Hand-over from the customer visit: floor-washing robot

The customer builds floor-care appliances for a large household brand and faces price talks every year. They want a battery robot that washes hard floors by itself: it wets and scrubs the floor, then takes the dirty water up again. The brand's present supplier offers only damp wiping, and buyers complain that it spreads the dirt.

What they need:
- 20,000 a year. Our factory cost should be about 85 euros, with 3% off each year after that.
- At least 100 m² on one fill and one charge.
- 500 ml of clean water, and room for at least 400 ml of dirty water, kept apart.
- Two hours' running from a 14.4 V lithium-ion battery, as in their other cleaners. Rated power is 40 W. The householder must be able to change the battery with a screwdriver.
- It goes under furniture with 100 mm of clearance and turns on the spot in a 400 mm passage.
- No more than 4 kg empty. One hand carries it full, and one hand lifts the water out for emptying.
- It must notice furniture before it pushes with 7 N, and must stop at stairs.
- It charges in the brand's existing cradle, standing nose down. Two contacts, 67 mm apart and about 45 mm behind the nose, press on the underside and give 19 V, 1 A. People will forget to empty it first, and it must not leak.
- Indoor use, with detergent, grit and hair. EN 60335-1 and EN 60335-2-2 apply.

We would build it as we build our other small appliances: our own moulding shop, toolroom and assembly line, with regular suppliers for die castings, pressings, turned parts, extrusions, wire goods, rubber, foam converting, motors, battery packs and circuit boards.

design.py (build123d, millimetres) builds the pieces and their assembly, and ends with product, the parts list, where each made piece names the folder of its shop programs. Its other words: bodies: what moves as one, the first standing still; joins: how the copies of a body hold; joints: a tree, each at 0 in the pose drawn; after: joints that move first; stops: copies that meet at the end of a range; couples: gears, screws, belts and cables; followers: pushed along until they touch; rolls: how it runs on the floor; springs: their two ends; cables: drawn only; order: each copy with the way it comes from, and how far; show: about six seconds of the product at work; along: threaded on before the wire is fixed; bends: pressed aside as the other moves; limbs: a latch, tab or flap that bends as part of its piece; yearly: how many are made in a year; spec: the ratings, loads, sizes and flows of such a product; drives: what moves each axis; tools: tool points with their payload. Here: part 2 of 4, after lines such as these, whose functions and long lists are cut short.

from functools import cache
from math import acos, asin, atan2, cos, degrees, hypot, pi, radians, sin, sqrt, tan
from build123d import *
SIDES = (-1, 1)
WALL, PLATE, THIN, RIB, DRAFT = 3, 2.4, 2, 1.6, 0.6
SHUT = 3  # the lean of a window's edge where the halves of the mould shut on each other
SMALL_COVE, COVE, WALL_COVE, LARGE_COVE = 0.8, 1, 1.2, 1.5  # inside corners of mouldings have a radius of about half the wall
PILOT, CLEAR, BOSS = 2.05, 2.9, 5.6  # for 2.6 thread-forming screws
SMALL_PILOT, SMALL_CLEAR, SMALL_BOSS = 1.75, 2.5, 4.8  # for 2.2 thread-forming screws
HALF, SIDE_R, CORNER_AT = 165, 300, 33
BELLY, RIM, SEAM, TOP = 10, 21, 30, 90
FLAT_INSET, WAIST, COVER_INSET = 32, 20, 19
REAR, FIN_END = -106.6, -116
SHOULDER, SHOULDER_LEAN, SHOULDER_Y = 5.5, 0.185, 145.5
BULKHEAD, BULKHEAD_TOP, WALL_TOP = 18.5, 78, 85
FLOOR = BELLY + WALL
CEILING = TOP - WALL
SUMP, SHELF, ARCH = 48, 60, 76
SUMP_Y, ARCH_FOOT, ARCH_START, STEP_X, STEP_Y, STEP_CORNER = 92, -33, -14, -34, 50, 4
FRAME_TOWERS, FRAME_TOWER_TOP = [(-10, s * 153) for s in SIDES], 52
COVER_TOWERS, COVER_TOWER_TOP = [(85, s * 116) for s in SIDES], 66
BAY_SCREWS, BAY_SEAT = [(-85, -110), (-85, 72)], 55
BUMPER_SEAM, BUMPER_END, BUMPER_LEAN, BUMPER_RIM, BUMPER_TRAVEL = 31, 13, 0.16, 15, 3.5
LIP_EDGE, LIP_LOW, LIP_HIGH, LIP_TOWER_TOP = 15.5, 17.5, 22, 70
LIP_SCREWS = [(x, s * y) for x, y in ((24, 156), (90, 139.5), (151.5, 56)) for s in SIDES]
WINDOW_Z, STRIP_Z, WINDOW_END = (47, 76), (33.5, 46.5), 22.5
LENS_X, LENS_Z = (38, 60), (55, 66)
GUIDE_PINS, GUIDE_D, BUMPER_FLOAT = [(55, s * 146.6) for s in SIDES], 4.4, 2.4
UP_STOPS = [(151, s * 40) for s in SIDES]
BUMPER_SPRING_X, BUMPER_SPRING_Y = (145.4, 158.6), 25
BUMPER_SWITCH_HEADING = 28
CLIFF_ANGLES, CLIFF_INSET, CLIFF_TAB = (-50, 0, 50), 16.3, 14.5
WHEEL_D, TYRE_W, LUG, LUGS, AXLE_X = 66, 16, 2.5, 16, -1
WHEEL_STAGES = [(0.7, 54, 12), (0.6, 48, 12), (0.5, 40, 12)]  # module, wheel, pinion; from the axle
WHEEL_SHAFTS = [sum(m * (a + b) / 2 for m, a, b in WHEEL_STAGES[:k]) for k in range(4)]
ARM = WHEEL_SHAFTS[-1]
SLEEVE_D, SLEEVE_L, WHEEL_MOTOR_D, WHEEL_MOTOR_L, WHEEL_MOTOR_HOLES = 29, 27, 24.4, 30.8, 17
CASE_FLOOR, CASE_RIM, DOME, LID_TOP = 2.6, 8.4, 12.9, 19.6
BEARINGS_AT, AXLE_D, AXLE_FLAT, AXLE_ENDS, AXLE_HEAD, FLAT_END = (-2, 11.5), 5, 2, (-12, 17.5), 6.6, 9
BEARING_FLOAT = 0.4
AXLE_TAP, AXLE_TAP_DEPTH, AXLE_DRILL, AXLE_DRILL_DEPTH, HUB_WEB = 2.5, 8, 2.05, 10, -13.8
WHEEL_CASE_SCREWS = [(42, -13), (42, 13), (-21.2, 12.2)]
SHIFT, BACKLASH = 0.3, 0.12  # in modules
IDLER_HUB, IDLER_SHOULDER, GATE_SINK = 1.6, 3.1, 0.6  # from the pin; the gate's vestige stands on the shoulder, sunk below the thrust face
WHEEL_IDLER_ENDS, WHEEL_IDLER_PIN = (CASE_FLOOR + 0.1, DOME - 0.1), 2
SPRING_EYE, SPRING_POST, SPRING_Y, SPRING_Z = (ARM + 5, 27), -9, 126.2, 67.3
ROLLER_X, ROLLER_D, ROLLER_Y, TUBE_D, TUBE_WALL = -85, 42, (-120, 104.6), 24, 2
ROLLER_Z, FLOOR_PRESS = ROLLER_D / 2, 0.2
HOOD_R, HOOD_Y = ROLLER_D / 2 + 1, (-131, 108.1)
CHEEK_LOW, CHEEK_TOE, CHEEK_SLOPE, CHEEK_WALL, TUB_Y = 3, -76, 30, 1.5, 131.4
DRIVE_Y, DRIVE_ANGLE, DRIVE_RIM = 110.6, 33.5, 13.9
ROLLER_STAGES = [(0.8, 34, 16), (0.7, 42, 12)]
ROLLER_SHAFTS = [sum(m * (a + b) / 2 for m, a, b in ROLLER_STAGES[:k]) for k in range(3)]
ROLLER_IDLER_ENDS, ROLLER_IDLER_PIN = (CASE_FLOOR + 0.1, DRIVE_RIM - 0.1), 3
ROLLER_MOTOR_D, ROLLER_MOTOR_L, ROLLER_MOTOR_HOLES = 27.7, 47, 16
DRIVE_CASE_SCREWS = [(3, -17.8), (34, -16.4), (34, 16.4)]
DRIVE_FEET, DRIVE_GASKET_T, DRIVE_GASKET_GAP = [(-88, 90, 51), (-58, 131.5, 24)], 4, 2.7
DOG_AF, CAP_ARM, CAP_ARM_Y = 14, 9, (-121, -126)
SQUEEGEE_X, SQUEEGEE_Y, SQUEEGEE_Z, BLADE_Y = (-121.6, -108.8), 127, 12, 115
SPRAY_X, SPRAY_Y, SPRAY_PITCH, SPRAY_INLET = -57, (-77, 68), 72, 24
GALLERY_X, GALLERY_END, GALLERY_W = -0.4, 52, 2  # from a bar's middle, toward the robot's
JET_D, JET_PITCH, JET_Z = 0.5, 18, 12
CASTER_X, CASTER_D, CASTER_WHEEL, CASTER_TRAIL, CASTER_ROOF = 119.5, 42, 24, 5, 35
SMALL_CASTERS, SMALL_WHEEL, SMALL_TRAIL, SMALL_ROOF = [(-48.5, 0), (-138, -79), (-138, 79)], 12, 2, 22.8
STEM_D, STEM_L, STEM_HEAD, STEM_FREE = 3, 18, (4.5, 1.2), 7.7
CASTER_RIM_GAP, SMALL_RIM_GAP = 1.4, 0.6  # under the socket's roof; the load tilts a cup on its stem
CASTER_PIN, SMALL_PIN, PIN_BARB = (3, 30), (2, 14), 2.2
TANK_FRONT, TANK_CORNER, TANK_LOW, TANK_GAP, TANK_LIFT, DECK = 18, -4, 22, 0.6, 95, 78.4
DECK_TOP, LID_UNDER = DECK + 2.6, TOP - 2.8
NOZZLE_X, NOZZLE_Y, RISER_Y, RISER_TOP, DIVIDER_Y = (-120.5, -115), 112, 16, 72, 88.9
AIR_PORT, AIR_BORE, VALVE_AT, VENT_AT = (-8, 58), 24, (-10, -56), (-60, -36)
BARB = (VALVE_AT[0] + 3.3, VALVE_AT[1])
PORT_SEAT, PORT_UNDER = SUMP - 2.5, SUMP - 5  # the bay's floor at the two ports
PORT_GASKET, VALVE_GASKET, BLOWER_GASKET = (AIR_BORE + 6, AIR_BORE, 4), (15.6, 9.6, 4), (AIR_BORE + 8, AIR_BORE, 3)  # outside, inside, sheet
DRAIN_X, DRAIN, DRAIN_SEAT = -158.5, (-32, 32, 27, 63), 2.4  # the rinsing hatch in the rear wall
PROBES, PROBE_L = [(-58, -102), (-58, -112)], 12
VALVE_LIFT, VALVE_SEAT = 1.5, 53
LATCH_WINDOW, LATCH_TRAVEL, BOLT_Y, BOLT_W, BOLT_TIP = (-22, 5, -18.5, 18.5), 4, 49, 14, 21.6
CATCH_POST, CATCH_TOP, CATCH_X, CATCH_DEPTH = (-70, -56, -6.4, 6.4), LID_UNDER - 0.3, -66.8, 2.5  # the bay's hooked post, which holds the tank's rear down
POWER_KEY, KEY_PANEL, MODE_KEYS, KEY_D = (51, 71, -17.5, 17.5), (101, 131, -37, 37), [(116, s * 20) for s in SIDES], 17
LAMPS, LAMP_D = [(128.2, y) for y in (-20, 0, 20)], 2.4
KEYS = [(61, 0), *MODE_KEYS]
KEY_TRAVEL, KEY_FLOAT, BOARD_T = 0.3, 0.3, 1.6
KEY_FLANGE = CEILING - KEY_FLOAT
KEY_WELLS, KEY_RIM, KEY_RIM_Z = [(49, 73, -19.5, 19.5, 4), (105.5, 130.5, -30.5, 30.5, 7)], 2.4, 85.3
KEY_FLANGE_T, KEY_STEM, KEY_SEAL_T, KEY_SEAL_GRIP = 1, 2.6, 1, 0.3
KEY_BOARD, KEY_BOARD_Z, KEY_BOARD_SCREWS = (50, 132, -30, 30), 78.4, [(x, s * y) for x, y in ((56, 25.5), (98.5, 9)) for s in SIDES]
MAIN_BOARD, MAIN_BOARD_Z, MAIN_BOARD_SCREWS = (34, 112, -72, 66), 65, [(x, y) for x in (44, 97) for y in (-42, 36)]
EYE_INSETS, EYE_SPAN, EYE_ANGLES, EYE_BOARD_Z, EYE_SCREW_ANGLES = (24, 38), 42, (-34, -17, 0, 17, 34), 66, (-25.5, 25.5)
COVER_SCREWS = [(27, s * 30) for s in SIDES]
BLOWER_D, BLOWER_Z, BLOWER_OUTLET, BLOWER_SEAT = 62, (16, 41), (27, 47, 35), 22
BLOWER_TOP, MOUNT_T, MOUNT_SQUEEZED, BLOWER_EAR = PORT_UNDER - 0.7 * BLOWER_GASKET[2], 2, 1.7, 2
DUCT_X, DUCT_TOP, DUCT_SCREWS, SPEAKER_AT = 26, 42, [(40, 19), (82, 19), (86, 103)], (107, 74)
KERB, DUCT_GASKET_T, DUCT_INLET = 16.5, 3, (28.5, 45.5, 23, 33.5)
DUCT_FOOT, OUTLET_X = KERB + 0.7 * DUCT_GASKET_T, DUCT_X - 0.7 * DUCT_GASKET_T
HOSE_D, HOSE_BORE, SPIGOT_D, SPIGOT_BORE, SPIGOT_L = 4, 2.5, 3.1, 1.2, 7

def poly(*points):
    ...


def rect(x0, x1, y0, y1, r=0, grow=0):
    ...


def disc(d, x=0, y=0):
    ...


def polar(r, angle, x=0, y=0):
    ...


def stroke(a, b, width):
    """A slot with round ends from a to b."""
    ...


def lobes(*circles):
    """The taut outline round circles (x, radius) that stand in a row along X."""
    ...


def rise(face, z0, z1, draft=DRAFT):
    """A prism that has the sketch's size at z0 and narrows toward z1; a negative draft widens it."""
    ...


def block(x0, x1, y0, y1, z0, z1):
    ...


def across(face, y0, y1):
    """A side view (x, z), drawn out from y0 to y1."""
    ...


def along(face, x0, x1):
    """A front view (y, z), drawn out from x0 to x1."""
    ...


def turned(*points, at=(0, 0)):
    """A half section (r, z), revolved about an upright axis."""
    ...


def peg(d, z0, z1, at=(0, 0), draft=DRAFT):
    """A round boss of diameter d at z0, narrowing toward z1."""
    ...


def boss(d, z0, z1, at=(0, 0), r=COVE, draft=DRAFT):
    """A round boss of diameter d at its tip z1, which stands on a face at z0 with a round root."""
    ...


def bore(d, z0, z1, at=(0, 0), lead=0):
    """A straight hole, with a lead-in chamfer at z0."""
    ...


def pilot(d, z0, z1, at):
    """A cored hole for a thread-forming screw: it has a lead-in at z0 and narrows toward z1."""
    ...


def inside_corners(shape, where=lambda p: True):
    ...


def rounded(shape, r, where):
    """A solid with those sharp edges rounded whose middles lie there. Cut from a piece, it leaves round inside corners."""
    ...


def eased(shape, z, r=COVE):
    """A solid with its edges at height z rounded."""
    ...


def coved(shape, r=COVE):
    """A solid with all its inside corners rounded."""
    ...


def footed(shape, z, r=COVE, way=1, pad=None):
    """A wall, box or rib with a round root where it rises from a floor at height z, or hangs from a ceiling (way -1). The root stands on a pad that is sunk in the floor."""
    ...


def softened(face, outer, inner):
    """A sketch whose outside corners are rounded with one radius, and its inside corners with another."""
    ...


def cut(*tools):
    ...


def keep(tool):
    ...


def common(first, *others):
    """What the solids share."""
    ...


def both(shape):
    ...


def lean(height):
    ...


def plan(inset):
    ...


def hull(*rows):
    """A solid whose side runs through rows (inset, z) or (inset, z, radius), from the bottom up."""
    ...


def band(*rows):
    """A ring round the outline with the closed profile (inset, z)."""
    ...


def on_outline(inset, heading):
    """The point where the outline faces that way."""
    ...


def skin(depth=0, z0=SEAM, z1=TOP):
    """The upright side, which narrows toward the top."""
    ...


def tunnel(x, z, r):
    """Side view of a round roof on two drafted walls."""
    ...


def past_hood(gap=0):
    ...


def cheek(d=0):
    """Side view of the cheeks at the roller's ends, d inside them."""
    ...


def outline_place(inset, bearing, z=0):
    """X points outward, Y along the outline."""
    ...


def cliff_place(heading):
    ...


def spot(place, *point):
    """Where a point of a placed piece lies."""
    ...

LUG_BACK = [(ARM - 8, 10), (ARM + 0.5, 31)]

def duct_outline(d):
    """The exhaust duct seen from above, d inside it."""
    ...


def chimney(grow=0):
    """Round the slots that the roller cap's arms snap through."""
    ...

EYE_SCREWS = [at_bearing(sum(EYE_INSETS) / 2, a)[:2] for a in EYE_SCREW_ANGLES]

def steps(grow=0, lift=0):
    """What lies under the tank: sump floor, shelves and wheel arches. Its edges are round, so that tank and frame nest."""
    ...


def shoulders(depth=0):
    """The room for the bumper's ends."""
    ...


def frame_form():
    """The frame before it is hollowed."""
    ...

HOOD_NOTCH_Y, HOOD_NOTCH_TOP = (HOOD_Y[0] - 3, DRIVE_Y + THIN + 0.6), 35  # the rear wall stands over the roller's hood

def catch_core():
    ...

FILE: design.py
def catch_mouth():
    sill, lip = DECK_TOP - 0.4, CATCH_TOP - 1.5
    return across(poly((-80, sill), (CATCH_X - (lip - sill) * tan(radians(SHUT)), sill), (CATCH_X, lip), (CATCH_X + 1.1, CATCH_TOP), (-80, CATCH_TOP)), -10, 10)


@cache
def make_frame():
    with BuildPart() as frame:
        add(frame_form())
        hollow = common(skin(WALL, 20), steps(-WALL, -WALL)).cut(*shoulders(WALL))
        cut(rounded(hollow, LARGE_COVE, lambda p: p.Z > 21 and (p.X < ARCH_START or abs(p.Y) > SHOULDER_Y + 5)))
        cut(common(across(tunnel(ROLLER_X, ROLLER_Z, HOOD_R + THIN + 0.7) + rect(-120, ROLLER_X, 0, HOOD_NOTCH_TOP), -140, 140), rise(rect(-130, -40, *HOOD_NOTCH_Y), SEAM - 1, 50)))
        x, y, z = spot(DRIVE, ROLLER_SHAFTS[2], 0, 0)
        cut(common(across(disc(ROLLER_MOTOR_D + 4, x, z), y - ROLLER_MOTOR_L - 2, y), block(x - 9, x + 9, 0, y, SHELF - WALL - 1, SHELF)))  # air round the roller's motor
        add(both(common(skin(0, SEAM, SHELF) - hull((WALL, SEAM), (WALL - lean(SHELF - SEAM), SHELF)), rise(rect(FIN_END, REAR + 2.5, SQUEEGEE_Y + 0.8, 150), SEAM, TOP))))
        add(rise(poly((BULKHEAD + 1, -38), (31.5, -38, 2), (31.5, 38, 2), (BULKHEAD + 1, 38)), BULKHEAD_TOP, BULKHEAD_TOP - 2.2, 0))
        fillet(inside_corners(frame.part).filter_by_position(Axis.Z, BULKHEAD_TOP - 2.3, BULKHEAD_TOP - 2.1).sort_by(Edge.length)[-1], COVE)

        # Bosses and ports
        add([peg(BOSS, FRAME_TOWER_TOP, ARCH - 1, at, -DRAFT) for at in FRAME_TOWERS])
        add([boss(10, SHELF - WALL, BAY_SEAT - THIN, at) for at in BAY_SCREWS])
        ports = ((AIR_PORT, PORT_GASKET[0] + 1.6), (VALVE_AT, VALVE_GASKET[0] + 1.6))
        add([boss(d + 3.6, SUMP - WALL, PORT_UNDER, at) for at, d in ports] + [peg(SPIGOT_D - 0.1, PORT_UNDER - SPIGOT_L, PORT_UNDER + 1, BARB, -DRAFT)])
        add([boss(6, SHELF - WALL, SHELF - 5, at) for at in PROBES])
        cut(*[peg(6, BAY_SEAT, SHELF + 1, at, -1) for at in BAY_SCREWS], *[eased(peg(d, PORT_SEAT, SUMP + 1, at, -1), PORT_SEAT, SMALL_COVE) for at, d in ports])
        add(peg(3, SUMP + 0.2 + VALVE_LIFT, PORT_SEAT - 0.5, VALVE_AT, -6.5))  # opens the tank's valve
        cut(
            *[pilot(PILOT, FRAME_TOWER_TOP, FRAME_TOWER_TOP + 9.5, at) for at in FRAME_TOWERS],
            *[bore(CLEAR, 40, TOP, at) for at in BAY_SCREWS + COVER_SCREWS],
            *[bore(3.06, SUMP, SHELF + 1, at) for at in PROBES],
            peg(SPIGOT_BORE, PORT_UNDER - SPIGOT_L, SUMP, BARB, -DRAFT),
            *[Location((*AIR_PORT, 0), (0, 0, 90 * k)) * rise(disc(AIR_BORE - 2) & rect(0.8, 20, 0.8, 20), 40, SUMP, 0) for k in range(4)],  # a cross keeps fingers and filter from the fan
        )

        # Hollow post; the latch's nose passes over its low rear wall and under its roof
        add(footed(rise(rect(*CATCH_POST, r=2.4), SUMP - 1, CATCH_TOP), SUMP))
        cut(catch_core(), catch_mouth())
    return frame.part


def cover_plan(depth):
    return plan(COVER_INSET + depth) & rect(BULKHEAD + 0.4 + depth, 200, -200, 200)


def bolt_ways(x0, x1, grow):
    """Where the latch's two bolts pass, seen from above."""
    return [rect(x0, x1, s * BOLT_Y - BOLT_W / 2 - grow, s * BOLT_Y + BOLT_W / 2 + grow) for s in SIDES]


@cache
def make_top_cover():
    with BuildPart() as cover:
        add(hull((COVER_INSET, WALL_TOP), (COVER_INSET + lean(TOP - WALL_TOP), TOP, 0.8), (COVER_INSET + 5, TOP)))
        keep(rise(rect(BULKHEAD + 0.4, 200, -200, 200), WALL_TOP, TOP + 1))
        add(common(band((12, WALL_TOP), (COVER_INSET + 1, WALL_TOP), (COVER_INSET + 1, CEILING - 0.2), (12, CEILING - 0.2)), block(BULKHEAD + 12, 200, -200, 200, 0, TOP)))
        cut(eased(rise(cover_plan(2.6), WALL_TOP, CEILING, 0), CEILING, SMALL_COVE))
        cut(*[bore(13, 80, CEILING, (x - BUMPER_TRAVEL / 2, y)) - rise(cover_plan(0), 70, TOP, 0) for x, y in LIP_SCREWS[2:]])

        # Rear skirt, notched for the tank's bolts
        add(rise(rect(BULKHEAD + 0.4, BULKHEAD + 3, -140, 140), WALL_TOP, BULKHEAD_TOP))
        cut(*[rise(way, CEILING, 70, -DRAFT) for way in bolt_ways(10, BULKHEAD + 5, 0.5)])

        # Bosses and ribs
        bosses = [(at, COVER_TOWER_TOP, BOSS, PILOT) for at in COVER_TOWERS] + [(at, BULKHEAD_TOP, BOSS, PILOT) for at in COVER_SCREWS]
        bosses += [(at, KEY_BOARD_Z + BOARD_T, SMALL_BOSS, SMALL_PILOT) for at in KEY_BOARD_SCREWS] + [(at, EYE_BOARD_Z + BOARD_T, SMALL_BOSS, SMALL_PILOT) for at in EYE_SCREWS]
        add([peg(d, z, CEILING + 0.5, at, -DRAFT) for at, z, d, _ in bosses])
        add([footed(rise(rect(x - RIB / 2, x + RIB / 2, -y, y), CEILING + 0.5, CEILING - 4), CEILING, SMALL_COVE, -1) for x, y in ((38, 136), (92, 104))])
        cut(*[pilot(hole, z, min(z + 9.5, CEILING), at) for at, z, _, hole in bosses])

        # Keys and lamps; the wells under them are shut by seals
        add([rise(rect(*well, grow=KEY_RIM), KEY_RIM_Z, CEILING + 0.5, 0) - rise(rect(*well), KEY_RIM_Z, CEILING + 0.5, 0) for well in KEY_WELLS])
        cut(rise(rect(*POWER_KEY, r=3, grow=0.2), CEILING - 1, TOP + 1, -DRAFT), rise(rect(*KEY_PANEL, r=15, grow=0.15), TOP - 1, TOP + 1, 0))
        cut(*[bore(KEY_D + 0.5, 80, TOP, at) for at in MODE_KEYS], *[bore(LAMP_D + 0.1, 80, TOP, at) for at in LAMPS])
    return cover.part


@cache
def make_key_panel():
    with BuildPart() as panel:
        with BuildSketch():
            add(rect(*KEY_PANEL, r=15))
            with Locations(*MODE_KEYS):
                Circle(KEY_D / 2 + 0.25, mode=Mode.SUBTRACT)
            with Locations(*LAMPS):
                Circle(LAMP_D / 2 + 0.1, mode=Mode.SUBTRACT)
        extrude(amount=1)
    return panel.part


@cache
def make_lamp_lens():
    """A light pipe, bonded in by its collar."""
    r = LAMP_D / 2
    with BuildPart() as lens:
        with BuildSketch(Plane.XZ):
            add(poly((0, KEY_RIM_Z - 3), (r - 0.2, KEY_RIM_Z - 3), (r, CEILING - 1), (r + 0.6, CEILING - 1), (r + 0.6, CEILING), (r, CEILING), (r, TOP), (0, TOP)))
        revolve(axis=Axis.Z)
    return lens.part


def key_seal(well, stems, lamps):
    """A self-adhesive membrane whose holes are stretched over the stems and light pipes."""
    with BuildPart() as seal:
        with BuildSketch():
            add(rect(*well, grow=KEY_RIM))
            for spots, d in ((stems, KEY_STEM), (lamps, LAMP_D - 0.1)):
                for at in spots:
                    with Locations(at):
                        Circle(d / 2 - KEY_SEAL_GRIP, mode=Mode.SUBTRACT)
        extrude(amount=KEY_SEAL_T)
    return seal.part


@cache
def make_power_key_seal():
    return key_seal(KEY_WELLS[0], KEYS[:1], [])


@cache
def make_mode_key_seal():
    return key_seal(KEY_WELLS[1], MODE_KEYS, LAMPS)


KEY_SWITCH_H = 4.3


def key(outline):
    """A cap whose stem stands on its switch. The flange floats under the cover, so that no tolerance holds the switch down."""
    with BuildPart() as cap:
        add(rise(outline(0), KEY_FLANGE, TOP, 1))
        fillet(cap.edges().group_by(Axis.Z)[-1], 0.6)
        add(rise(outline(1.5), KEY_FLANGE, KEY_FLANGE - KEY_FLANGE_T, 0))
        cut(rise(outline(-1.5), KEY_FLANGE - KEY_FLANGE_T, TOP - 1.6))
        add(peg(KEY_STEM, KEY_BOARD_Z + BOARD_T + KEY_SWITCH_H, TOP - 1, draft=-1))
    return cap.part


@cache
def make_power_key():
    return key(lambda grow: Pos(-KEYS[0][0], 0) * rect(*POWER_KEY, r=3, grow=grow))


@cache
def make_mode_key():
    return key(lambda grow: disc(KEY_D + 2 * grow))


# ---------------------------------------------------------------- bumper
def ahead_of(x, z0=0, z1=100, r=0):
    """What lies ahead of a line that leans like the bumper's ends."""
    at = lambda z: x - BUMPER_LEAN * (z - BUMPER_SEAM)
    return across(poly((at(z0), z0, r), (200, z0), (200, z1), (at(z1), z1, r)), -200, 200)


def rind(outer, inner, z0=BUMPER_SEAM, z1=TOP):
    """The layer of the bumper's side between two depths."""
    a, b = lean(z0 - SEAM), lean(z1 - SEAM)
    return band((outer + a, z0), (inner + a, z0), (inner + b, z1), (outer + b, z1))


MULLIONS = (-85, -52, -26, 26, 52, 85)


def bumper_ring():
    """The bumper's section, swept all the way round."""
    foot, neck, head = (lean(z - SEAM) for z in (BUMPER_SEAM, CEILING, TOP))
    return band((foot, BUMPER_SEAM), (foot + WALL, BUMPER_SEAM), (neck + WALL, CEILING, 0.6), (BUMPER_RIM, CEILING), (BUMPER_RIM + 0.1, TOP, 0.8), (head, TOP, 2))


@cache
def make_bumper():
    with BuildPart() as bumper:
        add(bumper_ring())
        keep(ahead_of(BUMPER_END))
        cut(common(rind(-1, WALL + 0.4), ahead_of(WINDOW_END, *WINDOW_Z, 2.5)), common(rind(-1, 0.5), ahead_of(WINDOW_END, *STRIP_Z, 2.5)))
        # Mullions behind the window and bosses for the lip
        add([common(outline_place(0, a) * rise(rect(-8, 0, -1.3, 1.3), CEILING + 0.5, STRIP_Z[0]), rind(WALL, WALL + THIN)) for a in MULLIONS])
        add([peg(SMALL_BOSS, LIP_TOWER_TOP, CEILING + 0.5, at, -DRAFT) for at in LIP_SCREWS])
        cut(*[pilot(SMALL_PILOT, LIP_TOWER_TOP, LIP_TOWER_TOP + 7.5, at) for at in LIP_SCREWS])
    return bumper.part


def lens_opening(grow=0):
    return Rot(90, 0, 0) * rise(rect(*LENS_X, *LENS_Z, r=1.5, grow=grow), 150, 170, 0)

@cache
def make_window():
    z0, z1 = WINDOW_Z[0] + 0.1, WINDOW_Z[1] - 0.1
    with BuildPart() as window:
        add(rind(0, WALL - 0.05, z0 - 1, z1 + 1))
        keep(ahead_of(WINDOW_END + 0.1, z0, z1, 2.4))
        cut(lens_opening())
    return window.part


@cache
def make_wall_lens():
    with BuildPart() as lens:
        add(rind(1, WALL - 0.05))
        keep(lens_opening(-0.05))
    return lens.part


@cache
def make_buffer_strip():
    with BuildPart() as strip:
        add(rind(-1.2, 0.45))
        keep(ahead_of(WINDOW_END + 0.2, STRIP_Z[0] + 0.2, STRIP_Z[1] - 0.2, 2.3))
    return strip.part


def dish(d):
    """The lip's underside, or the surface that lies d inside it."""
    return hull((LIP_EDGE + 5, LIP_LOW - 1.7 + 1.06 * d), (1.8 + 0.7 * d, LIP_HIGH + 0.8 * d, 5 - d), (d + 0.03, BUMPER_SEAM - 2.8, 8 - d), (d, BUMPER_SEAM), (d, TOP))


@cache
def make_lip():
    with BuildPart() as lip:
        add(dish(0) - dish(PLATE))
        keep(rise(rect(BUMPER_END, 200, -200, 200), BUMPER_SEAM, 0, 9))
        cut(hull((LIP_EDGE, 0), (LIP_EDGE, 40)))
        cut(*[cliff_place(a) * rise(rect(-10, 7, -16, 16, 5), -20, 0, 0) for a in CLIFF_ANGLES])
        cut(rise(rect(HALF - 12, HALF - 3.5, -0.6, 0.6, 0.5), LIP_LOW, SEAM - 5, 0) - dish(0.8))  # the mark of the robot's middle
        cut(*both(block(0, 20, 140, 153, 0, 40) - bore(12, 0, 40, (20, 155.4))))

        # Screw towers, guide pins, ribs under the chassis's ears, spring cups and switch flags
        parts = [peg(8.6, LIP_LOW, LIP_TOWER_TOP, at) for at in LIP_SCREWS] + [peg(GUIDE_D, SEAM + 2, LIP_LOW, at, -DRAFT) for at in GUIDE_PINS]
        parts += [rise(rect(x, x + 7.5, y - 0.7, y + 0.7), SEAM - PLATE - 0.3, LIP_LOW, -DRAFT) for x, y in GUIDE_PINS + UP_STOPS]
        for s in SIDES:
            x, y = BUMPER_SPRING_X[1], s * BUMPER_SPRING_Y
            parts += [rise(rect(x - 2, x + 1.8, y - 4.8, y + 4.8), SEAM + 3.2, LIP_LOW, -DRAFT) - rise(poly((x, y - 2.7), (x, y + 2.7), (x - 3, y + 3.9), (x - 3, y - 3.9)), SEAM + 4, LIP_LOW - 1, 0.5)]
            parts += [rise(rect(x - 3, x + 4, y - 0.6, y + 0.6), SEAM - 2.7, LIP_LOW, -DRAFT)]
            place = Location((*on_outline(0, s * BUMPER_SWITCH_HEADING), 0), (0, 0, s * BUMPER_SWITCH_HEADING))
            parts += [place * rise(rect(-11.3, end, -0.75, 0.75), z, LIP_LOW, -DRAFT) for end, z in ((-3.8, SEAM + 3.5), (-0.5, SEAM))]
        add([common(part, dish(1.1)) for part in parts])
        cut(*[peg(5.6, LIP_LOW - 2, LIP_TOWER_TOP - THIN, at) for at in LIP_SCREWS], *[bore(SMALL_CLEAR, 60, 80, at) for at in LIP_SCREWS])
    return lip.part


def teeth(module, count, pinion):
    """An involute spur gear, 20 degrees, with a tooth on +X. Pinions are shifted out and wheels in."""
    shift, pressure = SHIFT if pinion else -SHIFT, radians(20)
    pitch = module * count / 2
    base, tip, root = pitch * cos(pressure), pitch + module * (0.95 + shift), pitch - module * (1.25 - shift)
    involute = lambda a: tan(a) - a
    half = lambda r: degrees((pi / 2 + 2 * shift * tan(pressure) - BACKLASH) / count + involute(pressure) - involute(acos(min(base / r, 1))))
    start, step, edges = max(base, root), 360 / count, []
    for k in range(count):
        at = lambda r, way: polar(r, k * step + way * half(r))
        for way in SIDES:
            edges.append(Edge.make_three_point_arc(at(start, way), at(0.6 * start + 0.4 * tip, way), at(tip, way)))
            if start > root:
                edges.append(Edge.make_line(at(root, way), at(start, way)))
        edges += [Edge.make_line(at(tip, -1), at(tip, 1)), Edge.make_line(at(root, 1), polar(root, (k + 1) * step - half(root)))]
    return Face(Wire(edges))


def gear(stage, pinion, z0, z1):
    """A stage's pinion or wheel. In a row along X a wheel's tooth points into a pinion's gap."""
    module, wheel_teeth, pinion_teeth = stage
    sketch = Rot(0, 0, 180 / pinion_teeth) * teeth(module, pinion_teeth, True) if pinion else teeth(module, wheel_teeth, False)
    return Solid.extrude(Pos(0, 0, z0) * sketch, (0, 0, z1 - z0))


def keyed(d, flat, z0, z1, draft=0):
    """A shaft or hole with one flat, which lies that far from the axis."""
    return rise(disc(d) & rect(-d, d, -d, flat), z0, z1, draft)


def web_recess(r0, r1, z0, z1):
    return turned((r0, z0), (r1, z0), (r1 - 0.1, z1), (r0 + 0.1, z1))


def output_gear(stage, z0, z1, web):
    root = stage[0] * (stage[1] / 2 - 1.6)
    with BuildPart() as wheel:
        add(gear(stage, False, z0, z1))
        cut(web_recess(4.2, root - 1.8, z0, web[0]), web_recess(4.2, root - 1.8, z1, web[1]), bore(8.6, web[1], z1 + 1))
        low, high = BEARINGS_AT[0] + 5, BEARINGS_AT[1]
        add(turned((0, low), (3.4, low), (3.4, low + 0.6), (4.2, low + 0.6), (4.2, web[0]), (4.3, web[0]), (4.3, web[1]), (3.4, web[1] + 0.4), (3.4, high), (0, high)))
        cut(keyed(AXLE_D - 0.04, AXLE_FLAT - 0.02, 0, FLAT_END), bore(AXLE_D - 0.04, FLAT_END - 0.5, 20))
    return wheel.part


def idler(wheel, wheel_z, pinion, pinion_z, ends, pin):
    root = wheel[0] * (wheel[1] / 2 - 1.6)
    outer = wheel_z[0] if wheel_z[0] < pinion_z[0] else wheel_z[1]
    with BuildPart() as pair:
        add([gear(wheel, False, *wheel_z), gear(pinion, True, *pinion_z), bore(pin + 2 * IDLER_HUB, *ends)])
        cut(web_recess(pin / 2 + IDLER_SHOULDER, root - 1.6, outer, outer + (1.6 if outer == wheel_z[0] else -1.6)))
        cut(bore(pin + 0.1, ends[0], ends[1], lead=0.3))
    return pair.part


def motor_pinion(stage, shaft, z1):
    with BuildPart() as pinion:
        add(gear(stage, True, CASE_FLOOR + 0.2, z1))
        cut(keyed(shaft - 0.04, shaft / 2 - 0.32, 0, 10))
    return pinion.part


@cache
def make_wheel_gear():
    return output_gear(WHEEL_STAGES[0], 3.4, 8, (4.7, 6.7))


@cache
def make_second_idler():
    return idler(WHEEL_STAGES[1], (8.6, WHEEL_IDLER_ENDS[1] - GATE_SINK), WHEEL_STAGES[0], (3, 8.6), WHEEL_IDLER_ENDS, WHEEL_IDLER_PIN)


@cache
def make_first_idler():
    return idler(WHEEL_STAGES[2], (WHEEL_IDLER_ENDS[0] + GATE_SINK, 6.8), WHEEL_STAGES[1], (6.8, 12.5), WHEEL_IDLER_ENDS, WHEEL_IDLER_PIN)


@cache
def make_wheel_pinion():
    return motor_pinion(WHEEL_STAGES[2], 2, 7.6)


@cache
def make_roller_gear():
    return output_gear(ROLLER_STAGES[0], 8.2, 13.4, (8.8, 10.8))


@cache
def make_roller_idler():
    return idler(ROLLER_STAGES[1], (ROLLER_IDLER_ENDS[0] + GATE_SINK, 7.7), ROLLER_STAGES[0], (7.7, 13.5), ROLLER_IDLER_ENDS, ROLLER_IDLER_PIN)


@cache
def make_roller_pinion():
    return motor_pinion(ROLLER_STAGES[1], 2.3, 8.2)


@cache
def make_axle():
    r, (z0, z1) = AXLE_D / 2, AXLE_ENDS
    with BuildPart() as axle:
        with BuildSketch(Plane.XZ):
            add(poly((0, z0), (r - 0.3, z0), (r, z0 + 0.3), (r, z1 - 1), (AXLE_HEAD / 2, z1 - 1), (AXLE_HEAD / 2, z1), (0, z1)))
        revolve(axis=Axis.Z)
        cut(block(-r, r, AXLE_FLAT, r + 1, z0, FLAT_END))
        point = AXLE_DRILL / 2 / tan(radians(59))
        cut(bore(AXLE_TAP, z0, z0 + AXLE_TAP_DEPTH), turned((0, z0), (AXLE_DRILL / 2, z0), (AXLE_DRILL / 2, z0 + AXLE_DRILL_DEPTH), (0, z0 + AXLE_DRILL_DEPTH + point)))
    return axle.part


# ---------------------------------------------------------------- wheel module
def motor_seat(x, spigot, holes, screw):
    return [bore(spigot, -1, CASE_FLOOR + 1, (x, 0)), *[bore(screw + 0.3, -1, CASE_FLOOR + 1, (x, s * holes / 2)) for s in SIDES]]


def lid_bearing_boss(z0):
    """The outer ring of this 685 bearing slides in its seat; the bearing in the case locates the axle."""
    floor = BEARINGS_AT[1] + 5 + BEARING_FLOAT
    add(peg(15, z0, LID_TOP))
    cut(turned((0, 0), (5.85, 0), (5.85, z0), (5.51, z0 + 0.4), (5.51, floor), (4.5, floor), (4.5, LID_TOP - 1.5), (0, LID_TOP - 1.5)))


def arm_outline(grow=0):
    return lobes((0, 22.3 + grow), (ARM, SLEEVE_D / 2 + grow))


@cache
def make_right_gear_case():
    with BuildPart() as case:
        add([rise(arm_outline(), CASE_RIM, 0), peg(6, CASE_RIM, 0, WHEEL_CASE_SCREWS[2])])
        cut(eased(rise(arm_outline(-THIN), CASE_RIM, CASE_FLOOR), CASE_FLOOR))
        add([peg(4.6, CASE_RIM, 1, at, -DRAFT) for at in WHEEL_CASE_SCREWS[:2]])
        sleeve = boss(SLEEVE_D - 0.8, 0, -SLEEVE_L, (ARM, 0), SMALL_COVE, 0.52)
        add([common(sleeve, rise(arm_outline(), CASE_RIM, -SLEEVE_L - 1, 0.52)), boss(15, 0, BEARINGS_AT[0] - 1.5, r=SMALL_COVE)])
        cut(eased(peg(WHEEL_MOTOR_D + 0.2, 0, -SLEEVE_L, (ARM, 0), -0.52), 0), *motor_seat(ARM, 6.5, WHEEL_MOTOR_HOLES, 3))
        cut(bore(10.96, CASE_FLOOR, BEARINGS_AT[0], lead=0.3), bore(9, 0, -10))  # seat of a 685 bearing
        cut(*[bore(1.98, CASE_FLOOR, 1, (x, 0), 0.1) for x in WHEEL_SHAFTS[1:3]], *[pilot(SMALL_PILOT, CASE_RIM, 1.6, at) for at in WHEEL_CASE_SCREWS])
    return case.part


@cache
def make_right_gear_lid():
    dome = lambda grow: lobes((0, 13 + grow), (WHEEL_SHAFTS[1], 15.6 + grow), (WHEEL_SHAFTS[2], 5.6 + grow))
    with BuildPart() as lid:
        with BuildSketch(Plane.XY.offset(CASE_RIM)):
            add([arm_outline(), disc(6, *WHEEL_CASE_SCREWS[2]), poly(LUG_BACK[0], (ARM + 8, 10), (ARM + 9.5, LUG_BACK[1][1], 3), (*LUG_BACK[1], 3))])
            with Locations(SPRING_EYE):
                Circle(1.5, mode=Mode.SUBTRACT)
            with Locations(*WHEEL_CASE_SCREWS):
                Circle(SMALL_CLEAR / 2, mode=Mode.SUBTRACT)
        extrude(amount=PLATE)
        add(rise(dome(THIN), CASE_RIM + 1, DOME + THIN, 2))
        add([peg(5, DOME + 1, DOME + 3.4, (x, 0)) for x in WHEEL_SHAFTS[1:3]])
        cut(rise(dome(0), CASE_RIM, DOME))
        lid_bearing_boss(BEARINGS_AT[1])
        cut(*[bore(2.04, DOME, 15.1, (x, 0), 0.3) for x in WHEEL_SHAFTS[1:3]])
    return lid.part


@cache
def make_left_gear_case():
    with BuildPart() as case:
        add(make_right_gear_case())
        mirror(about=Plane.XZ, mode=Mode.REPLACE)
    return case.part


@cache
def make_left_gear_lid():
    with BuildPart() as lid:
        add(make_right_gear_lid())
        mirror(about=Plane.XZ, mode=Mode.REPLACE)
    return lid.part


HUB_D, TYRE_Z = 55, (-0.6 - TYRE_W, -0.6)


def axle_socket():
    cut(keyed(AXLE_D, AXLE_FLAT, AXLE_ENDS[0] - 0.1, 0, -DRAFT), bore(AXLE_D, BEARINGS_AT[0], BEARINGS_AT[0] - 1, lead=0.4), bore(AXLE_TAP + 0.3, -20, 0))


@cache
def make_hub():
    r, (z0, z1), tip = HUB_D / 2, TYRE_Z, BEARINGS_AT[0]
    with BuildPart() as hub:
        with BuildSketch(Plane.XZ):
            add(poly((0, HUB_WEB), (3, HUB_WEB), (3.1, z0), (r + 1.5, z0), (r + 1.5, z0 + 1.2), (r + 0.1, z0 + 1.2), (r - 0.1, z1), (r - 2.2, z1), (r - 2.4, z0 + THIN, 1),
                     (4.7, z0 + THIN, 0.5), (4.5, tip - 2.4), (3.42, tip - 2), (3.4, tip), (0, tip)))
        revolve(axis=Axis.Z)
        add([Rot(0, 0, 60 * k) * rise(rect(3.6, r - 1, -0.7, 0.7), z0 + 1, z0 + 9) for k in range(6)])
        axle_socket()
    return hub.part


@cache
def make_tyre():
    r, (z0, z1), step = WHEEL_D / 2, TYRE_Z, 360 / LUGS
    middle, seat = (z0 + z1) / 2, HUB_D / 2
    with BuildPart() as tyre:
        add(turned((seat + 1.5, z0), (r - LUG, z0), (r - LUG + 0.1, middle), (r - LUG, z1), (seat - 0.1, z1), (seat + 0.1, z0 + 1.2), (seat + 1.5, z0 + 1.2)))
        lug = disc(WHEEL_D) & poly(polar(r - LUG - 0.8, -6.5), polar(r + 0.5, -5), polar(r + 0.5, 5), polar(r - LUG - 0.8, 6.5))
        rows = (rise(lug, middle, z0), rise(lug, middle, z1))
        add([Rot(0, 0, (k + row / 2) * step) * rows[row] for row in (0, 1) for k in range(LUGS)])
    return tyre.part


# ---------------------------------------------------------------- roller drive and roller
DRIVE = Plane((ROLLER_X, DRIVE_Y, ROLLER_Z), x_dir=(cos(radians(DRIVE_ANGLE)), 0, sin(radians(DRIVE_ANGLE))), z_dir=(0, 1, 0)).location
SEAL_Z = BEARINGS_AT[0] - 2.5


def drive_outline(grow=0):
    return lobes((0, 16.2 + grow), (ROLLER_SHAFTS[1], 17.8 + grow), (ROLLER_SHAFTS[2], 13.4 + grow))


def end_wall(grow):
    """Side view of what shuts the chamber's left end: it covers the hood's edge and fills the tub, and is that much larger than either."""
    arch = disc(2 * (HOOD_R + THIN + max(grow, 0)), ROLLER_X, ROLLER_Z) & poly((REAR + 0.3, SEAM - grow), (ROLLER_X, SEAM - grow), (ROLLER_X, FLOOR - grow), (0, FLOOR - grow), (0, TOP), (REAR + 0.3, TOP))
    return (arch + (cheek(CHEEK_WALL - grow) & rect(-130, ROLLER_X + HOOD_R, 0, ROLLER_Z + 5)) + rect(REAR + WALL + 0.2 - grow, ROLLER_X, ROLLER_Z, SEAM + 2)).face()


def foot(at, y_root):
    """A level tab with an open slot for a screw, reaching from a wall of the roller's gearbox."""
    x, y, z = at
    way = 1 if y > y_root else -1
    tab = Rot(-90, 0, 0) * rise(rect(x - 4.5, x + 4.5, -z, -z - 2.2), y + 3 * way, y_root, -DRAFT)
    slot = Pos(x, y) * Rot(0, 0, 90 * way) * rise(lobes((0, CLEAR / 2), (6, CLEAR / 2 + 0.15)), z - 1, z + 4, 0)
    return DRIVE.inverse() * (tab - slot)


@cache
def make_drive_case():
    x, _, z = DRIVE_FEET[0]
    with BuildPart() as case:
        floor, box = (coved(rise(drive_outline(), THIN, z1).fuse(*[peg(5.6, THIN, z1, at) for at in DRIVE_CASE_SCREWS]), WALL_COVE) for z1 in (0, DRIVE_RIM))
        add([floor, box])
        # The chamber's end wall, with a rim that holds the gasket parallel to the hood's edge
        side = end_wall(-0.4) + rect(x - 5, x + 5, SEAM, z + 2.6)
        wall = across(side, DRIVE_Y, DRIVE_Y + THIN)
        add(common(footed(box, THIN), DRIVE.inverse() * across(side, DRIVE_Y, DRIVE_Y + THIN + COVE)))
        rim = Location((0, DRIVE_Y, 0), (90, 0, 0)) * (rise(end_wall(-0.4), 0, WALL) - eased(peg(35, 0, WALL, (ROLLER_X + 2, ROLLER_Z + 3), -DRAFT), 0))
        add([DRIVE.inverse() * wall, DRIVE.inverse() * common(rim, past_hood(DRIVE_GASKET_GAP)), foot(DRIVE_FEET[0], DRIVE_Y + 1)])
        cut(eased(rise(drive_outline(-RIB), DRIVE_RIM, CASE_FLOOR), CASE_FLOOR))
        add(boss(14.8, 0, SEAL_Z - 1))
        cut(bore(10.96, CASE_FLOOR, SEAL_Z, lead=0.3), bore(8, 0, -10), *motor_seat(ROLLER_SHAFTS[2], 10.1, ROLLER_MOTOR_HOLES, 2.5))  # seat of a 685 bearing and its seal
        cut(Pos(ROLLER_SHAFTS[1], 0) * web_recess(ROLLER_IDLER_PIN / 2 + IDLER_HUB - 0.2, ROLLER_IDLER_PIN / 2 + IDLER_SHOULDER + 0.6, CASE_FLOOR, CASE_FLOOR - 0.5))  # clears the idler's gate
        cut(bore(2.97, CASE_FLOOR, 0.9, (ROLLER_SHAFTS[1], 0), 0.3), *[pilot(SMALL_PILOT, DRIVE_RIM, THIN + 1, at) for at in DRIVE_CASE_SCREWS])
    return case.part


@cache
def make_drive_gasket():
    """Stuck on the gear case; the hood's edge and the tub squeeze it. X and Y are the robot's X and Z."""
    with BuildPart() as gasket:
        with BuildSketch():
            add(end_wall(0.6))
            with Locations((ROLLER_X, ROLLER_Z)):
                Circle(7.5, mode=Mode.SUBTRACT)
        extrude(amount=DRIVE_GASKET_T)
    return gasket.part


@cache
def make_roof_pad():
    """Stuck over the chimney round the cap's arms."""
    with BuildPart() as pad:
        with BuildSketch():
            add(chimney(RIB))
        extrude(amount=2)
    return pad.part


@cache
def make_drive_lid():
    with BuildPart() as lid:
        with BuildSketch(Plane.XY.offset(DRIVE_RIM)):
            add([drive_outline(), *[disc(6, *at) for at in DRIVE_CASE_SCREWS]])
            with Locations(*DRIVE_CASE_SCREWS):
                Circle(SMALL_CLEAR / 2, mode=Mode.SUBTRACT)
        extrude(amount=THIN)
        add([peg(6.4, DRIVE_RIM + 1, DRIVE_RIM + 4.4, (ROLLER_SHAFTS[1], 0)), foot(DRIVE_FEET[1], DRIVE_Y + DRIVE_RIM + 1)])
        add(peg(4, DRIVE_RIM + 1, 8.8, (ROLLER_SHAFTS[2], 0)))  # keeps the pinion on its shaft
        lid_bearing_boss(BEARINGS_AT[1])
        cut(bore(3.04, DRIVE_RIM, 17, (ROLLER_SHAFTS[1], 0), 0.3))
    return lid.part


def hexagon(flats, r=0):
    return poly(*[(*polar(flats / sqrt(3), 60 * k), r) for k in range(6)])


DOG_Z = SEAL_Z - 1.8


@cache
def make_dog():
    with BuildPart() as dog:
        add([rise(hexagon(DOG_AF), DOG_Z, DOG_Z - 2, 1), peg(7, DOG_Z - 1, BEARINGS_AT[0], draft=0)])
        add(rise(hexagon(DOG_AF - 0.1), DOG_Z - 2, HUB_WEB, 12))
        cut(turned((3.4, BEARINGS_AT[0] - 0.2), (3.6, BEARINGS_AT[0] - 0.4), (3.6, 0), (3.4, 0)), web_recess(4, 5.2, DOG_Z, DOG_Z - 2.4))
        axle_socket()
    return dog.part


# The roller's own pieces lie along Z, which is the robot's Y.
STUB_Y = (HOOD_Y[0] + 3.2, HOOD_Y[0] + 23.2)
TUBE_Y = (ROLLER_Y[0] + 1.6, ROLLER_Y[1] - 1.6)


@cache
def make_roller_tube():
    with BuildPart() as tube:
        with BuildSketch(Plane.XY.offset(TUBE_Y[0])):
            Circle(TUBE_D / 2)
            Circle(TUBE_D / 2 - TUBE_WALL, mode=Mode.SUBTRACT)
        extrude(amount=TUBE_Y[1] - TUBE_Y[0])
    return tube.part


def gate_flat(z0, z1):
    """A flat on a plug's flange, which keeps the gate's vestige from the pile."""
    return block(TUBE_D / 2 - GATE_SINK, TUBE_D, -TUBE_D, TUBE_D, z0, z1)


@cache
def make_drive_plug():
    r, end = TUBE_D / 2 - TUBE_WALL - 0.03, DRIVE_Y + DOG_Z
    with BuildPart() as plug:
        add(turned((0, end), (TUBE_D / 2, end), (TUBE_D / 2, TUBE_Y[1]), (r, TUBE_Y[1]), (r - 0.14, end - 13.5), (r - 0.7, end - 14.2), (0, end - 14.2)))
        cut(eased(rise(hexagon(DOG_AF + 0.4, WALL_COVE), end, end - 12, 1), end - 12), gate_flat(TUBE_Y[1], end))
    return plug.part


@cache
def make_idle_plug():
    r, end = TUBE_D / 2 - TUBE_WALL - 0.03, ROLLER_Y[0]
    with BuildPart() as plug:
        add(turned((0, end), (TUBE_D / 2, end), (TUBE_D / 2, TUBE_Y[0]), (r, TUBE_Y[0]), (r - 0.14, end + 13.5), (r - 0.7, end + 14.2), (r - 1.8, end + 14.2), (r - 2, end + THIN), (4, end + THIN), (3.8, end + 14.2), (0, end + 14.2)))
        middle = end + 7
        cut(turned((0, end), (2.3, end), (2.09, end + 0.3), (2.02, middle), (2.09, end + 14.2), (0, end + 14.2)))  # the stub is bonded in
        cut(gate_flat(end, TUBE_Y[0]))
    return plug.part


@cache
def make_pile():
    """The microfibre sleeve: staggered rows of tufts on a woven backing."""
    tip = ROLLER_D / 2  # drawn as the floor presses it; the free fibres stand 0.8 further
    rows, per_row, pitch, root, (y0, y1) = 16, 28, 7.7, tip - 1.4, ROLLER_Y
    tuft = Rot(0, 90, 0) * turned((0, root), (3.7, root), (0, tip))
    with BuildPart() as pile:
        with BuildSketch(Plane.XY.offset(y0 + 0.5)):
            RegularPolygon(root, rows, major_radius=False, rotation=180 / rows)
            Circle(TUBE_D / 2 + 0.03, mode=Mode.SUBTRACT)
        extrude(amount=y1 - y0 - 1)
        add([Location((0, 0, y0 + 4.5 + pitch * (k + 0.38 * row % 1)), (0, 0, 360 * row / rows)) * tuft for row in range(rows) for k in range(per_row)])
    return pile.part


@cache
def make_roller_cap():
    """Inside the right cheek: it holds the idle bearing and snaps into the chamber's roof; a pull of 12 N frees it. X and Y are the robot's X and -Z, about the roller."""
    low, r, z0, z1 = ROLLER_Z - CHEEK_LOW - 0.6, HOOD_R - 0.5, HOOD_Y[0] + 0.9, ROLLER_Y[0] - 1
    outline = lambda d: poly((-r + 0.4 + d, -3 + d, d), (-16 + d / 2, -10 + d, d), (16 - d / 2, -10 + d, d), (r - d, -3 + d, d), (r - d, 9 - d / 2, 3), (12 - d / 2, low - d, 6 - d), (-15 + d / 2, low - d, 6 - d), (-r + 0.4 + d, 10 - d / 2, 3))
    catch = sqrt((HOOD_R + THIN) ** 2 - CAP_ARM**2) + 0.15
    with BuildPart() as cap:
        add(rise(outline(0), z1, z0, 2))
        cut(eased(rise(outline(THIN), z1, z0 + 1.6, 2), z0 + 1.6))
        add(boss(12.6, z0 + 1.6, z1 - 1.4, r=SMALL_COVE))
        mouth, floor = z1 - 1.4, STUB_Y[0] + 0.4  # seat of a 684 bearing, with a bead that it snaps behind
        cut(turned((0, mouth), (4.7, mouth), (4.33, mouth - 0.6), (4.48, floor + 4), (4.48, floor), (0, floor)), bore(7, z1, z0 + 1.6))
        arm = poly((CAP_ARM - 1.4, -9), (CAP_ARM, -9), (CAP_ARM, -catch), (CAP_ARM + 0.7, -catch - 0.5), (CAP_ARM + 0.7, -catch - 0.9), (CAP_ARM - 0.5, -catch - 3.2), (CAP_ARM - 1.4, -catch - 3.2))
        add([rise(shape, *CAP_ARM_Y) for shape in (arm, arm.mirror(Plane.YZ), rect(-1, 1, -9, -HOOD_R + 0.1))])
        fillet([e for e in inside_corners(cap.part).filter_by_position(Axis.Y, -10.5, -9.5) if e.length > 4], SMALL_COVE)
    return cap.part


# ---------------------------------------------------------------- casters
def fork(d, low, roof, rim_gap, wheel, width, crown, trail, belly_low, pin, cove=0):
    """A cup that swivels on its stem. The wheel's pin snaps past barbs into two seats once the stem is home, and pulls out for cleaning."""
    top, seat, axle, r, end = roof - 0.1, roof - STEM_FREE, wheel / 2, pin[0] / 2, pin[1] / 2 + 0.3
    throat = [(r + 0.1, axle + r + 2), (r + 0.05, axle - 0.2 * r), (0.9 * r, axle - 0.6 * r), (r + axle / 8, 0)]
    window, inner = poly(*[(-trail + s * x, z) for s in SIDES for x, z in throat[::s]]), pin[1] / 2 - PIN_BARB

    def pocket(g):
        x, y = wheel / 2 + 0.7 + g, width / 2 + 0.4 + g
        corner = cove and cove + 0.4 + g
        outline = poly(*[(-trail + a * (x - dx), b * (y - dy), corner) for a, b in ((1, 1), (-1, 1), (-1, -1), (1, -1)) for dx, dy in ((0, 1.8 * crown), (crown, 0))[:: a * b]])
        return eased(rise(outline, 0, seat + g), seat + g, cove + g) if cove else rise(outline, 0, seat + g)

    shell = lambda w, z: turned((0, belly_low + w), (d / 4 - w / 3, belly_low + w, 6 if low > belly_low + 2 else 0), (d / 2 - lean(top - low) - w, low + 0.7 * w, 0.8 + 2 * cove * w), (d / 2 - w, z), (0, z))
    with BuildPart() as cup:
        add(shell(0, roof - rim_gap) - shell(1.6, top))
        add([common(pocket(1.8), shell(0.8, top)), turned((0, top), (2.3, top), (3.5, top - 0.4), (3.6, seat + 1), (0, seat + 1))])
        if cove:
            fillet(inside_corners(cup.part), cove)
        for s in SIDES:  # cheeks that carry the pin
            add(common(rise(rect(-trail - r - 1.6, -trail + r + 1.6, s * (width / 2 + 1), s * d), axle + r + 1.4, 0, -DRAFT), shell(0.8, top)))
        cut(pocket(0), bore(STEM_D + 0.2, seat, roof), across(tunnel(-trail, axle, r + 0.02), -inner, inner), *both(across(window, inner, end)))
    return cup.part


@cache
def make_caster_fork():
    return fork(CASTER_D - 1.6, 11.5, CASTER_ROOF, CASTER_RIM_GAP, CASTER_WHEEL, 20, 3.6, CASTER_TRAIL, 5.5, CASTER_PIN, SMALL_COVE)


@cache
def make_small_fork():
    with BuildPart() as cup:
        add(fork(20, 6, SMALL_ROOF, SMALL_RIM_GAP, SMALL_WHEEL, 4, 0.6, SMALL_TRAIL, 4, SMALL_PIN))
        cut(*both(rise(poly((1.2, 4.6, 0.4), (6.8, 4.6, 0.4), (1.2, 8.2, 0.4)), 0, 9, 0)))  # windows beside the wheel
    return cup.part


@cache
def make_caster_wheel():
    r, w = CASTER_WHEEL / 2, 10
    with BuildPart() as wheel:
        with BuildSketch(Plane.XZ):
            with BuildLine():
                ThreePointArc((r - 4, -w + 0.3), (r, 0), (r - 4, w - 0.3))
                Polyline((r - 4, w - 0.3), (r - 5, w - 0.3), (r - 5.2, 1), (3.4, 1), (3.2, w), (1.68, w), (1.58, 0), (1.68, -w), (3.2, -w), (3.4, -1), (r - 5.2, -1), (r - 5, -w + 0.3), (r - 4, -w + 0.3))
            make_face()
        revolve(axis=Axis.Z)
    return wheel.part


@cache
def make_small_wheel():
    with BuildPart() as wheel:
        with BuildSketch(Plane.XZ):
            add(poly((1.08, -2), (2.5, -2), (2.8, -1.6), (SMALL_WHEEL / 2, -1.6, 1), (SMALL_WHEEL / 2, 1.6, 1), (2.8, 1.6), (2.5, 2), (1.08, 2)))
        revolve(axis=Axis.Z)
    return wheel.part


@cache
def make_caster_stem():
    """Knurled where it sits in the plastic."""
    with BuildPart() as stem:
        with BuildSketch(Plane.XZ):
            add(poly((0, -STEM_HEAD[1]), (STEM_HEAD[0] / 2, -STEM_HEAD[1], 0.3), (STEM_HEAD[0] / 2, 0, 0.2), (STEM_D / 2, 0), (STEM_D / 2, STEM_L - 0.5), (STEM_D / 2 - 0.3, STEM_L), (0, STEM_L)))
        revolve(axis=Axis.Z)
    return stem.part


# ---------------------------------------------------------------- air and water
def duct_inlet():
    return along(rect(*DUCT_INLET, r=1), DUCT_X - 30, DUCT_X + THIN + 0.5)


@cache
def make_duct():
    with BuildPart() as duct:
        add([rise(softened(duct_outline(0), THIN, LARGE_COVE), BLOWER_SEAT, z) for z in (DUCT_FOOT, DUCT_TOP)])
        for x, y in DUCT_SCREWS:
            add(rise(rect(x - 3.5, x + 3.5, *((y - 3.5, BLOWER_OUTLET[0] - 1) if y < 50 else (88, y + 3.5)), r=1), BLOWER_SEAT, BLOWER_SEAT + THIN, 0))
        fillet(inside_corners(duct.part, lambda p: abs(p.Z - BLOWER_SEAT - THIN) < 1e-3), COVE)
        cut(eased(rise(softened(duct_outline(THIN), LARGE_COVE, LARGE_COVE + THIN), DUCT_FOOT, DUCT_TOP - THIN), DUCT_TOP - THIN), duct_inlet())
        add([boss(BOSS, DUCT_TOP, MAIN_BOARD_Z, at) for at in MAIN_BOARD_SCREWS if at[1] > 0] + [boss(26.4, DUCT_TOP, DUCT_TOP + 3, SPEAKER_AT)])
        cut(*[pilot(PILOT, MAIN_BOARD_Z, MAIN_BOARD_Z - 8, at) for at in MAIN_BOARD_SCREWS if at[1] > 0], *[bore(CLEAR, 0, 50, at) for at in DUCT_SCREWS])
        cut(bore(23.2, DUCT_TOP, 50, SPEAKER_AT), bore(14, 30, 50, SPEAKER_AT))
    return duct.part


def flat_gasket(outside, holes, thickness):
    with BuildPart() as gasket:
        with BuildSketch():
            add(outside)
            add(holes, mode=Mode.SUBTRACT)
        extrude(amount=thickness)
    return gasket.part


@cache
def make_duct_gasket():
    return flat_gasket(duct_outline(-1), duct_outline(THIN + 1), DUCT_GASKET_T)


@cache
def make_outlet_gasket():
    return flat_gasket(rect(*DUCT_INLET, r=1, grow=3.4), rect(*DUCT_INLET, r=1), DUCT_GASKET_T)


SPRAY_SEAT, SPRAY_GASKET_T, SPRAY_HIGH, SPRAY_LAND, SPRAY_SLEEVE = 1.4, 2, 9, 2.2, 4.6
SPRAY_BOSSES = [(0, s * SPRAY_PITCH / 2) for s in SIDES]


def gallery(grow=0):
    """The right bar's water way. It bends round the inner screw to reach toward the robot's middle."""
    r, w = SPRAY_SLEEVE / 2 + SPRAY_LAND, GALLERY_W + 2 * grow
    bend = disc(2 * (r + GALLERY_W + grow), *SPRAY_BOSSES[1]) & rect(GALLERY_X - w / 2, 20, 0, 60)
    return (stroke((GALLERY_X, -1.5 * JET_PITCH), (GALLERY_X, GALLERY_END), w) + bend).face()


def water_way():
    return (gallery() - disc(SPRAY_SLEEVE + 2 * SPRAY_LAND, *SPRAY_BOSSES[1])).face()


@cache
def make_right_spray_bar():
    """A channel over the jets' sumps. Its two sleeves stand on the floor and limit the gasket's squeeze."""
    top, inlet = SPRAY_SEAT + SPRAY_HIGH, (GALLERY_X, SPRAY_INLET)
    with BuildPart() as bar:
        add([rise(shape, SPRAY_SEAT, top) for shape in (gallery(SPRAY_LAND), rect(-1.2, 1.2, SPRAY_BOSSES[0][1], 0))] + [peg(BOSS, SPRAY_SEAT, top, SPRAY_BOSSES[0])])
        add([bore(SPRAY_SLEEVE, 0, SPRAY_SEAT, at) for at in SPRAY_BOSSES] + [peg(SPIGOT_D + 0.05, top - 1, top + SPIGOT_L, inlet)])
        cut(rise(water_way(), SPRAY_SEAT, top - THIN), peg(SPIGOT_BORE + 0.1, top - THIN - 0.2, top + SPIGOT_L, inlet), *[pilot(PILOT, 0, 6.8, at) for at in SPRAY_BOSSES])
    return bar.part


@cache
def make_left_spray_bar():
    with BuildPart() as bar:
        add(make_right_spray_bar())
        mirror(about=Plane.XZ, mode=Mode.REPLACE)
    return bar.part


@cache
def make_spray_gasket():
    """It is pushed over the inner sleeve; turned over, it fits the left bar."""
    return flat_gasket(gallery(SPRAY_LAND), [water_way(), disc(SPRAY_SLEEVE - 0.2, *SPRAY_BOSSES[1])], SPRAY_GASKET_T)


def plain_ring(outside, inside, thickness):
    with BuildPart() as ring:
        with BuildSketch():
            Circle(outside / 2)
            if inside:
                Circle(inside / 2, mode=Mode.SUBTRACT)
        extrude(amount=thickness)
    return ring.part


@cache
def make_port_gasket():
    return plain_ring(*PORT_GASKET)


@cache
def make_valve_gasket():
    return plain_ring(*VALVE_GASKET)


@cache
def make_blower_gasket():
    return plain_ring(*BLOWER_GASKET)


@cache
def make_blower_mount():
    return plain_ring(9, 5.3, MOUNT_T)


@cache
def make_filter():
    return plain_ring(AIR_BORE + 0.6, 0, 10)


@cache
def make_battery_pad():
    with BuildPart() as pad:
        with BuildSketch():
            RectangleRounded(30, 30, 2)
        extrude(amount=2)
    return pad.part


# ---------------------------------------------------------------- tank
def tank_plan(d):
    """The tank seen from above, d inside its outline."""
    face = (plan(d) & rect(-200, TANK_CORNER - d, -200, 200)).fuse(plan(COVER_INSET + d) & rect(-100, TANK_FRONT - d, -200, 200)).faces()[0]
    return face.fillet_2d(4 + d, [v for v in face.vertices() if abs(v.X - TANK_CORNER + d) < 0.01 and abs(v.Y) < HALF - 12])


def funnel(grow=0, z0=SQUEEGEE_Z - 1):
    """The suction nozzle: a wide slot that gathers into the riser."""
    wide, narrow = NOZZLE_Y + grow, RISER_Y + grow
    front = poly((-wide, 5), (wide, 5), (wide - 0.3, 24 + grow), (narrow, 45 + grow), (-narrow, 45 + grow), (-wide + 0.3, 24 + grow))
    solid = common(along(front, -130, -100), rise(rect(*NOZZLE_X, -130, 130, grow=grow), z0, 50))
    return rounded(solid, COVE, lambda p: p.Z > z0 + 0.1 and abs(p.Y) > narrow + 1 and abs(p.X - sum(NOZZLE_X) / 2) > 1) if not grow else solid


def divider(grow=0):
    """The clean compartment seen from above; grown, the outside of the wall that parts it from the dirty water."""
    return rect(REAR - TANK_GAP, 30, -DIVIDER_Y, DIVIDER_Y, THIN, grow)


def catch_way(grow=0):
    """The dry shaft through which the bay's post reaches the latch."""
    return rect(*CATCH_POST, r=2.4, grow=0.9 + grow)


DRAIN_PLACE = Plane.YZ.offset(DRAIN_X).location


def drain_outline(grow=0):
    return rect(*DRAIN, r=8, grow=grow)


def drain_flange(grow=0):
    return rect(*DRAIN, r=1, grow=3 + grow)


def drain_opening():
    """The rinsing hatch and the recess for its plug's flange."""
    return DRAIN_PLACE * rise(drain_flange(0.3), 0, -45, -DRAFT).fuse(rise(drain_outline(), DRAIN_SEAT + 0.6, -1, -DRAFT))


TANK_TOP, TANK_RIM = TOP - 0.3, 1.4


def bolt_notches():
    return [rise(way, DECK_TOP, TOP, -SHUT) for way in bolt_ways(10, 30, 0.5)]
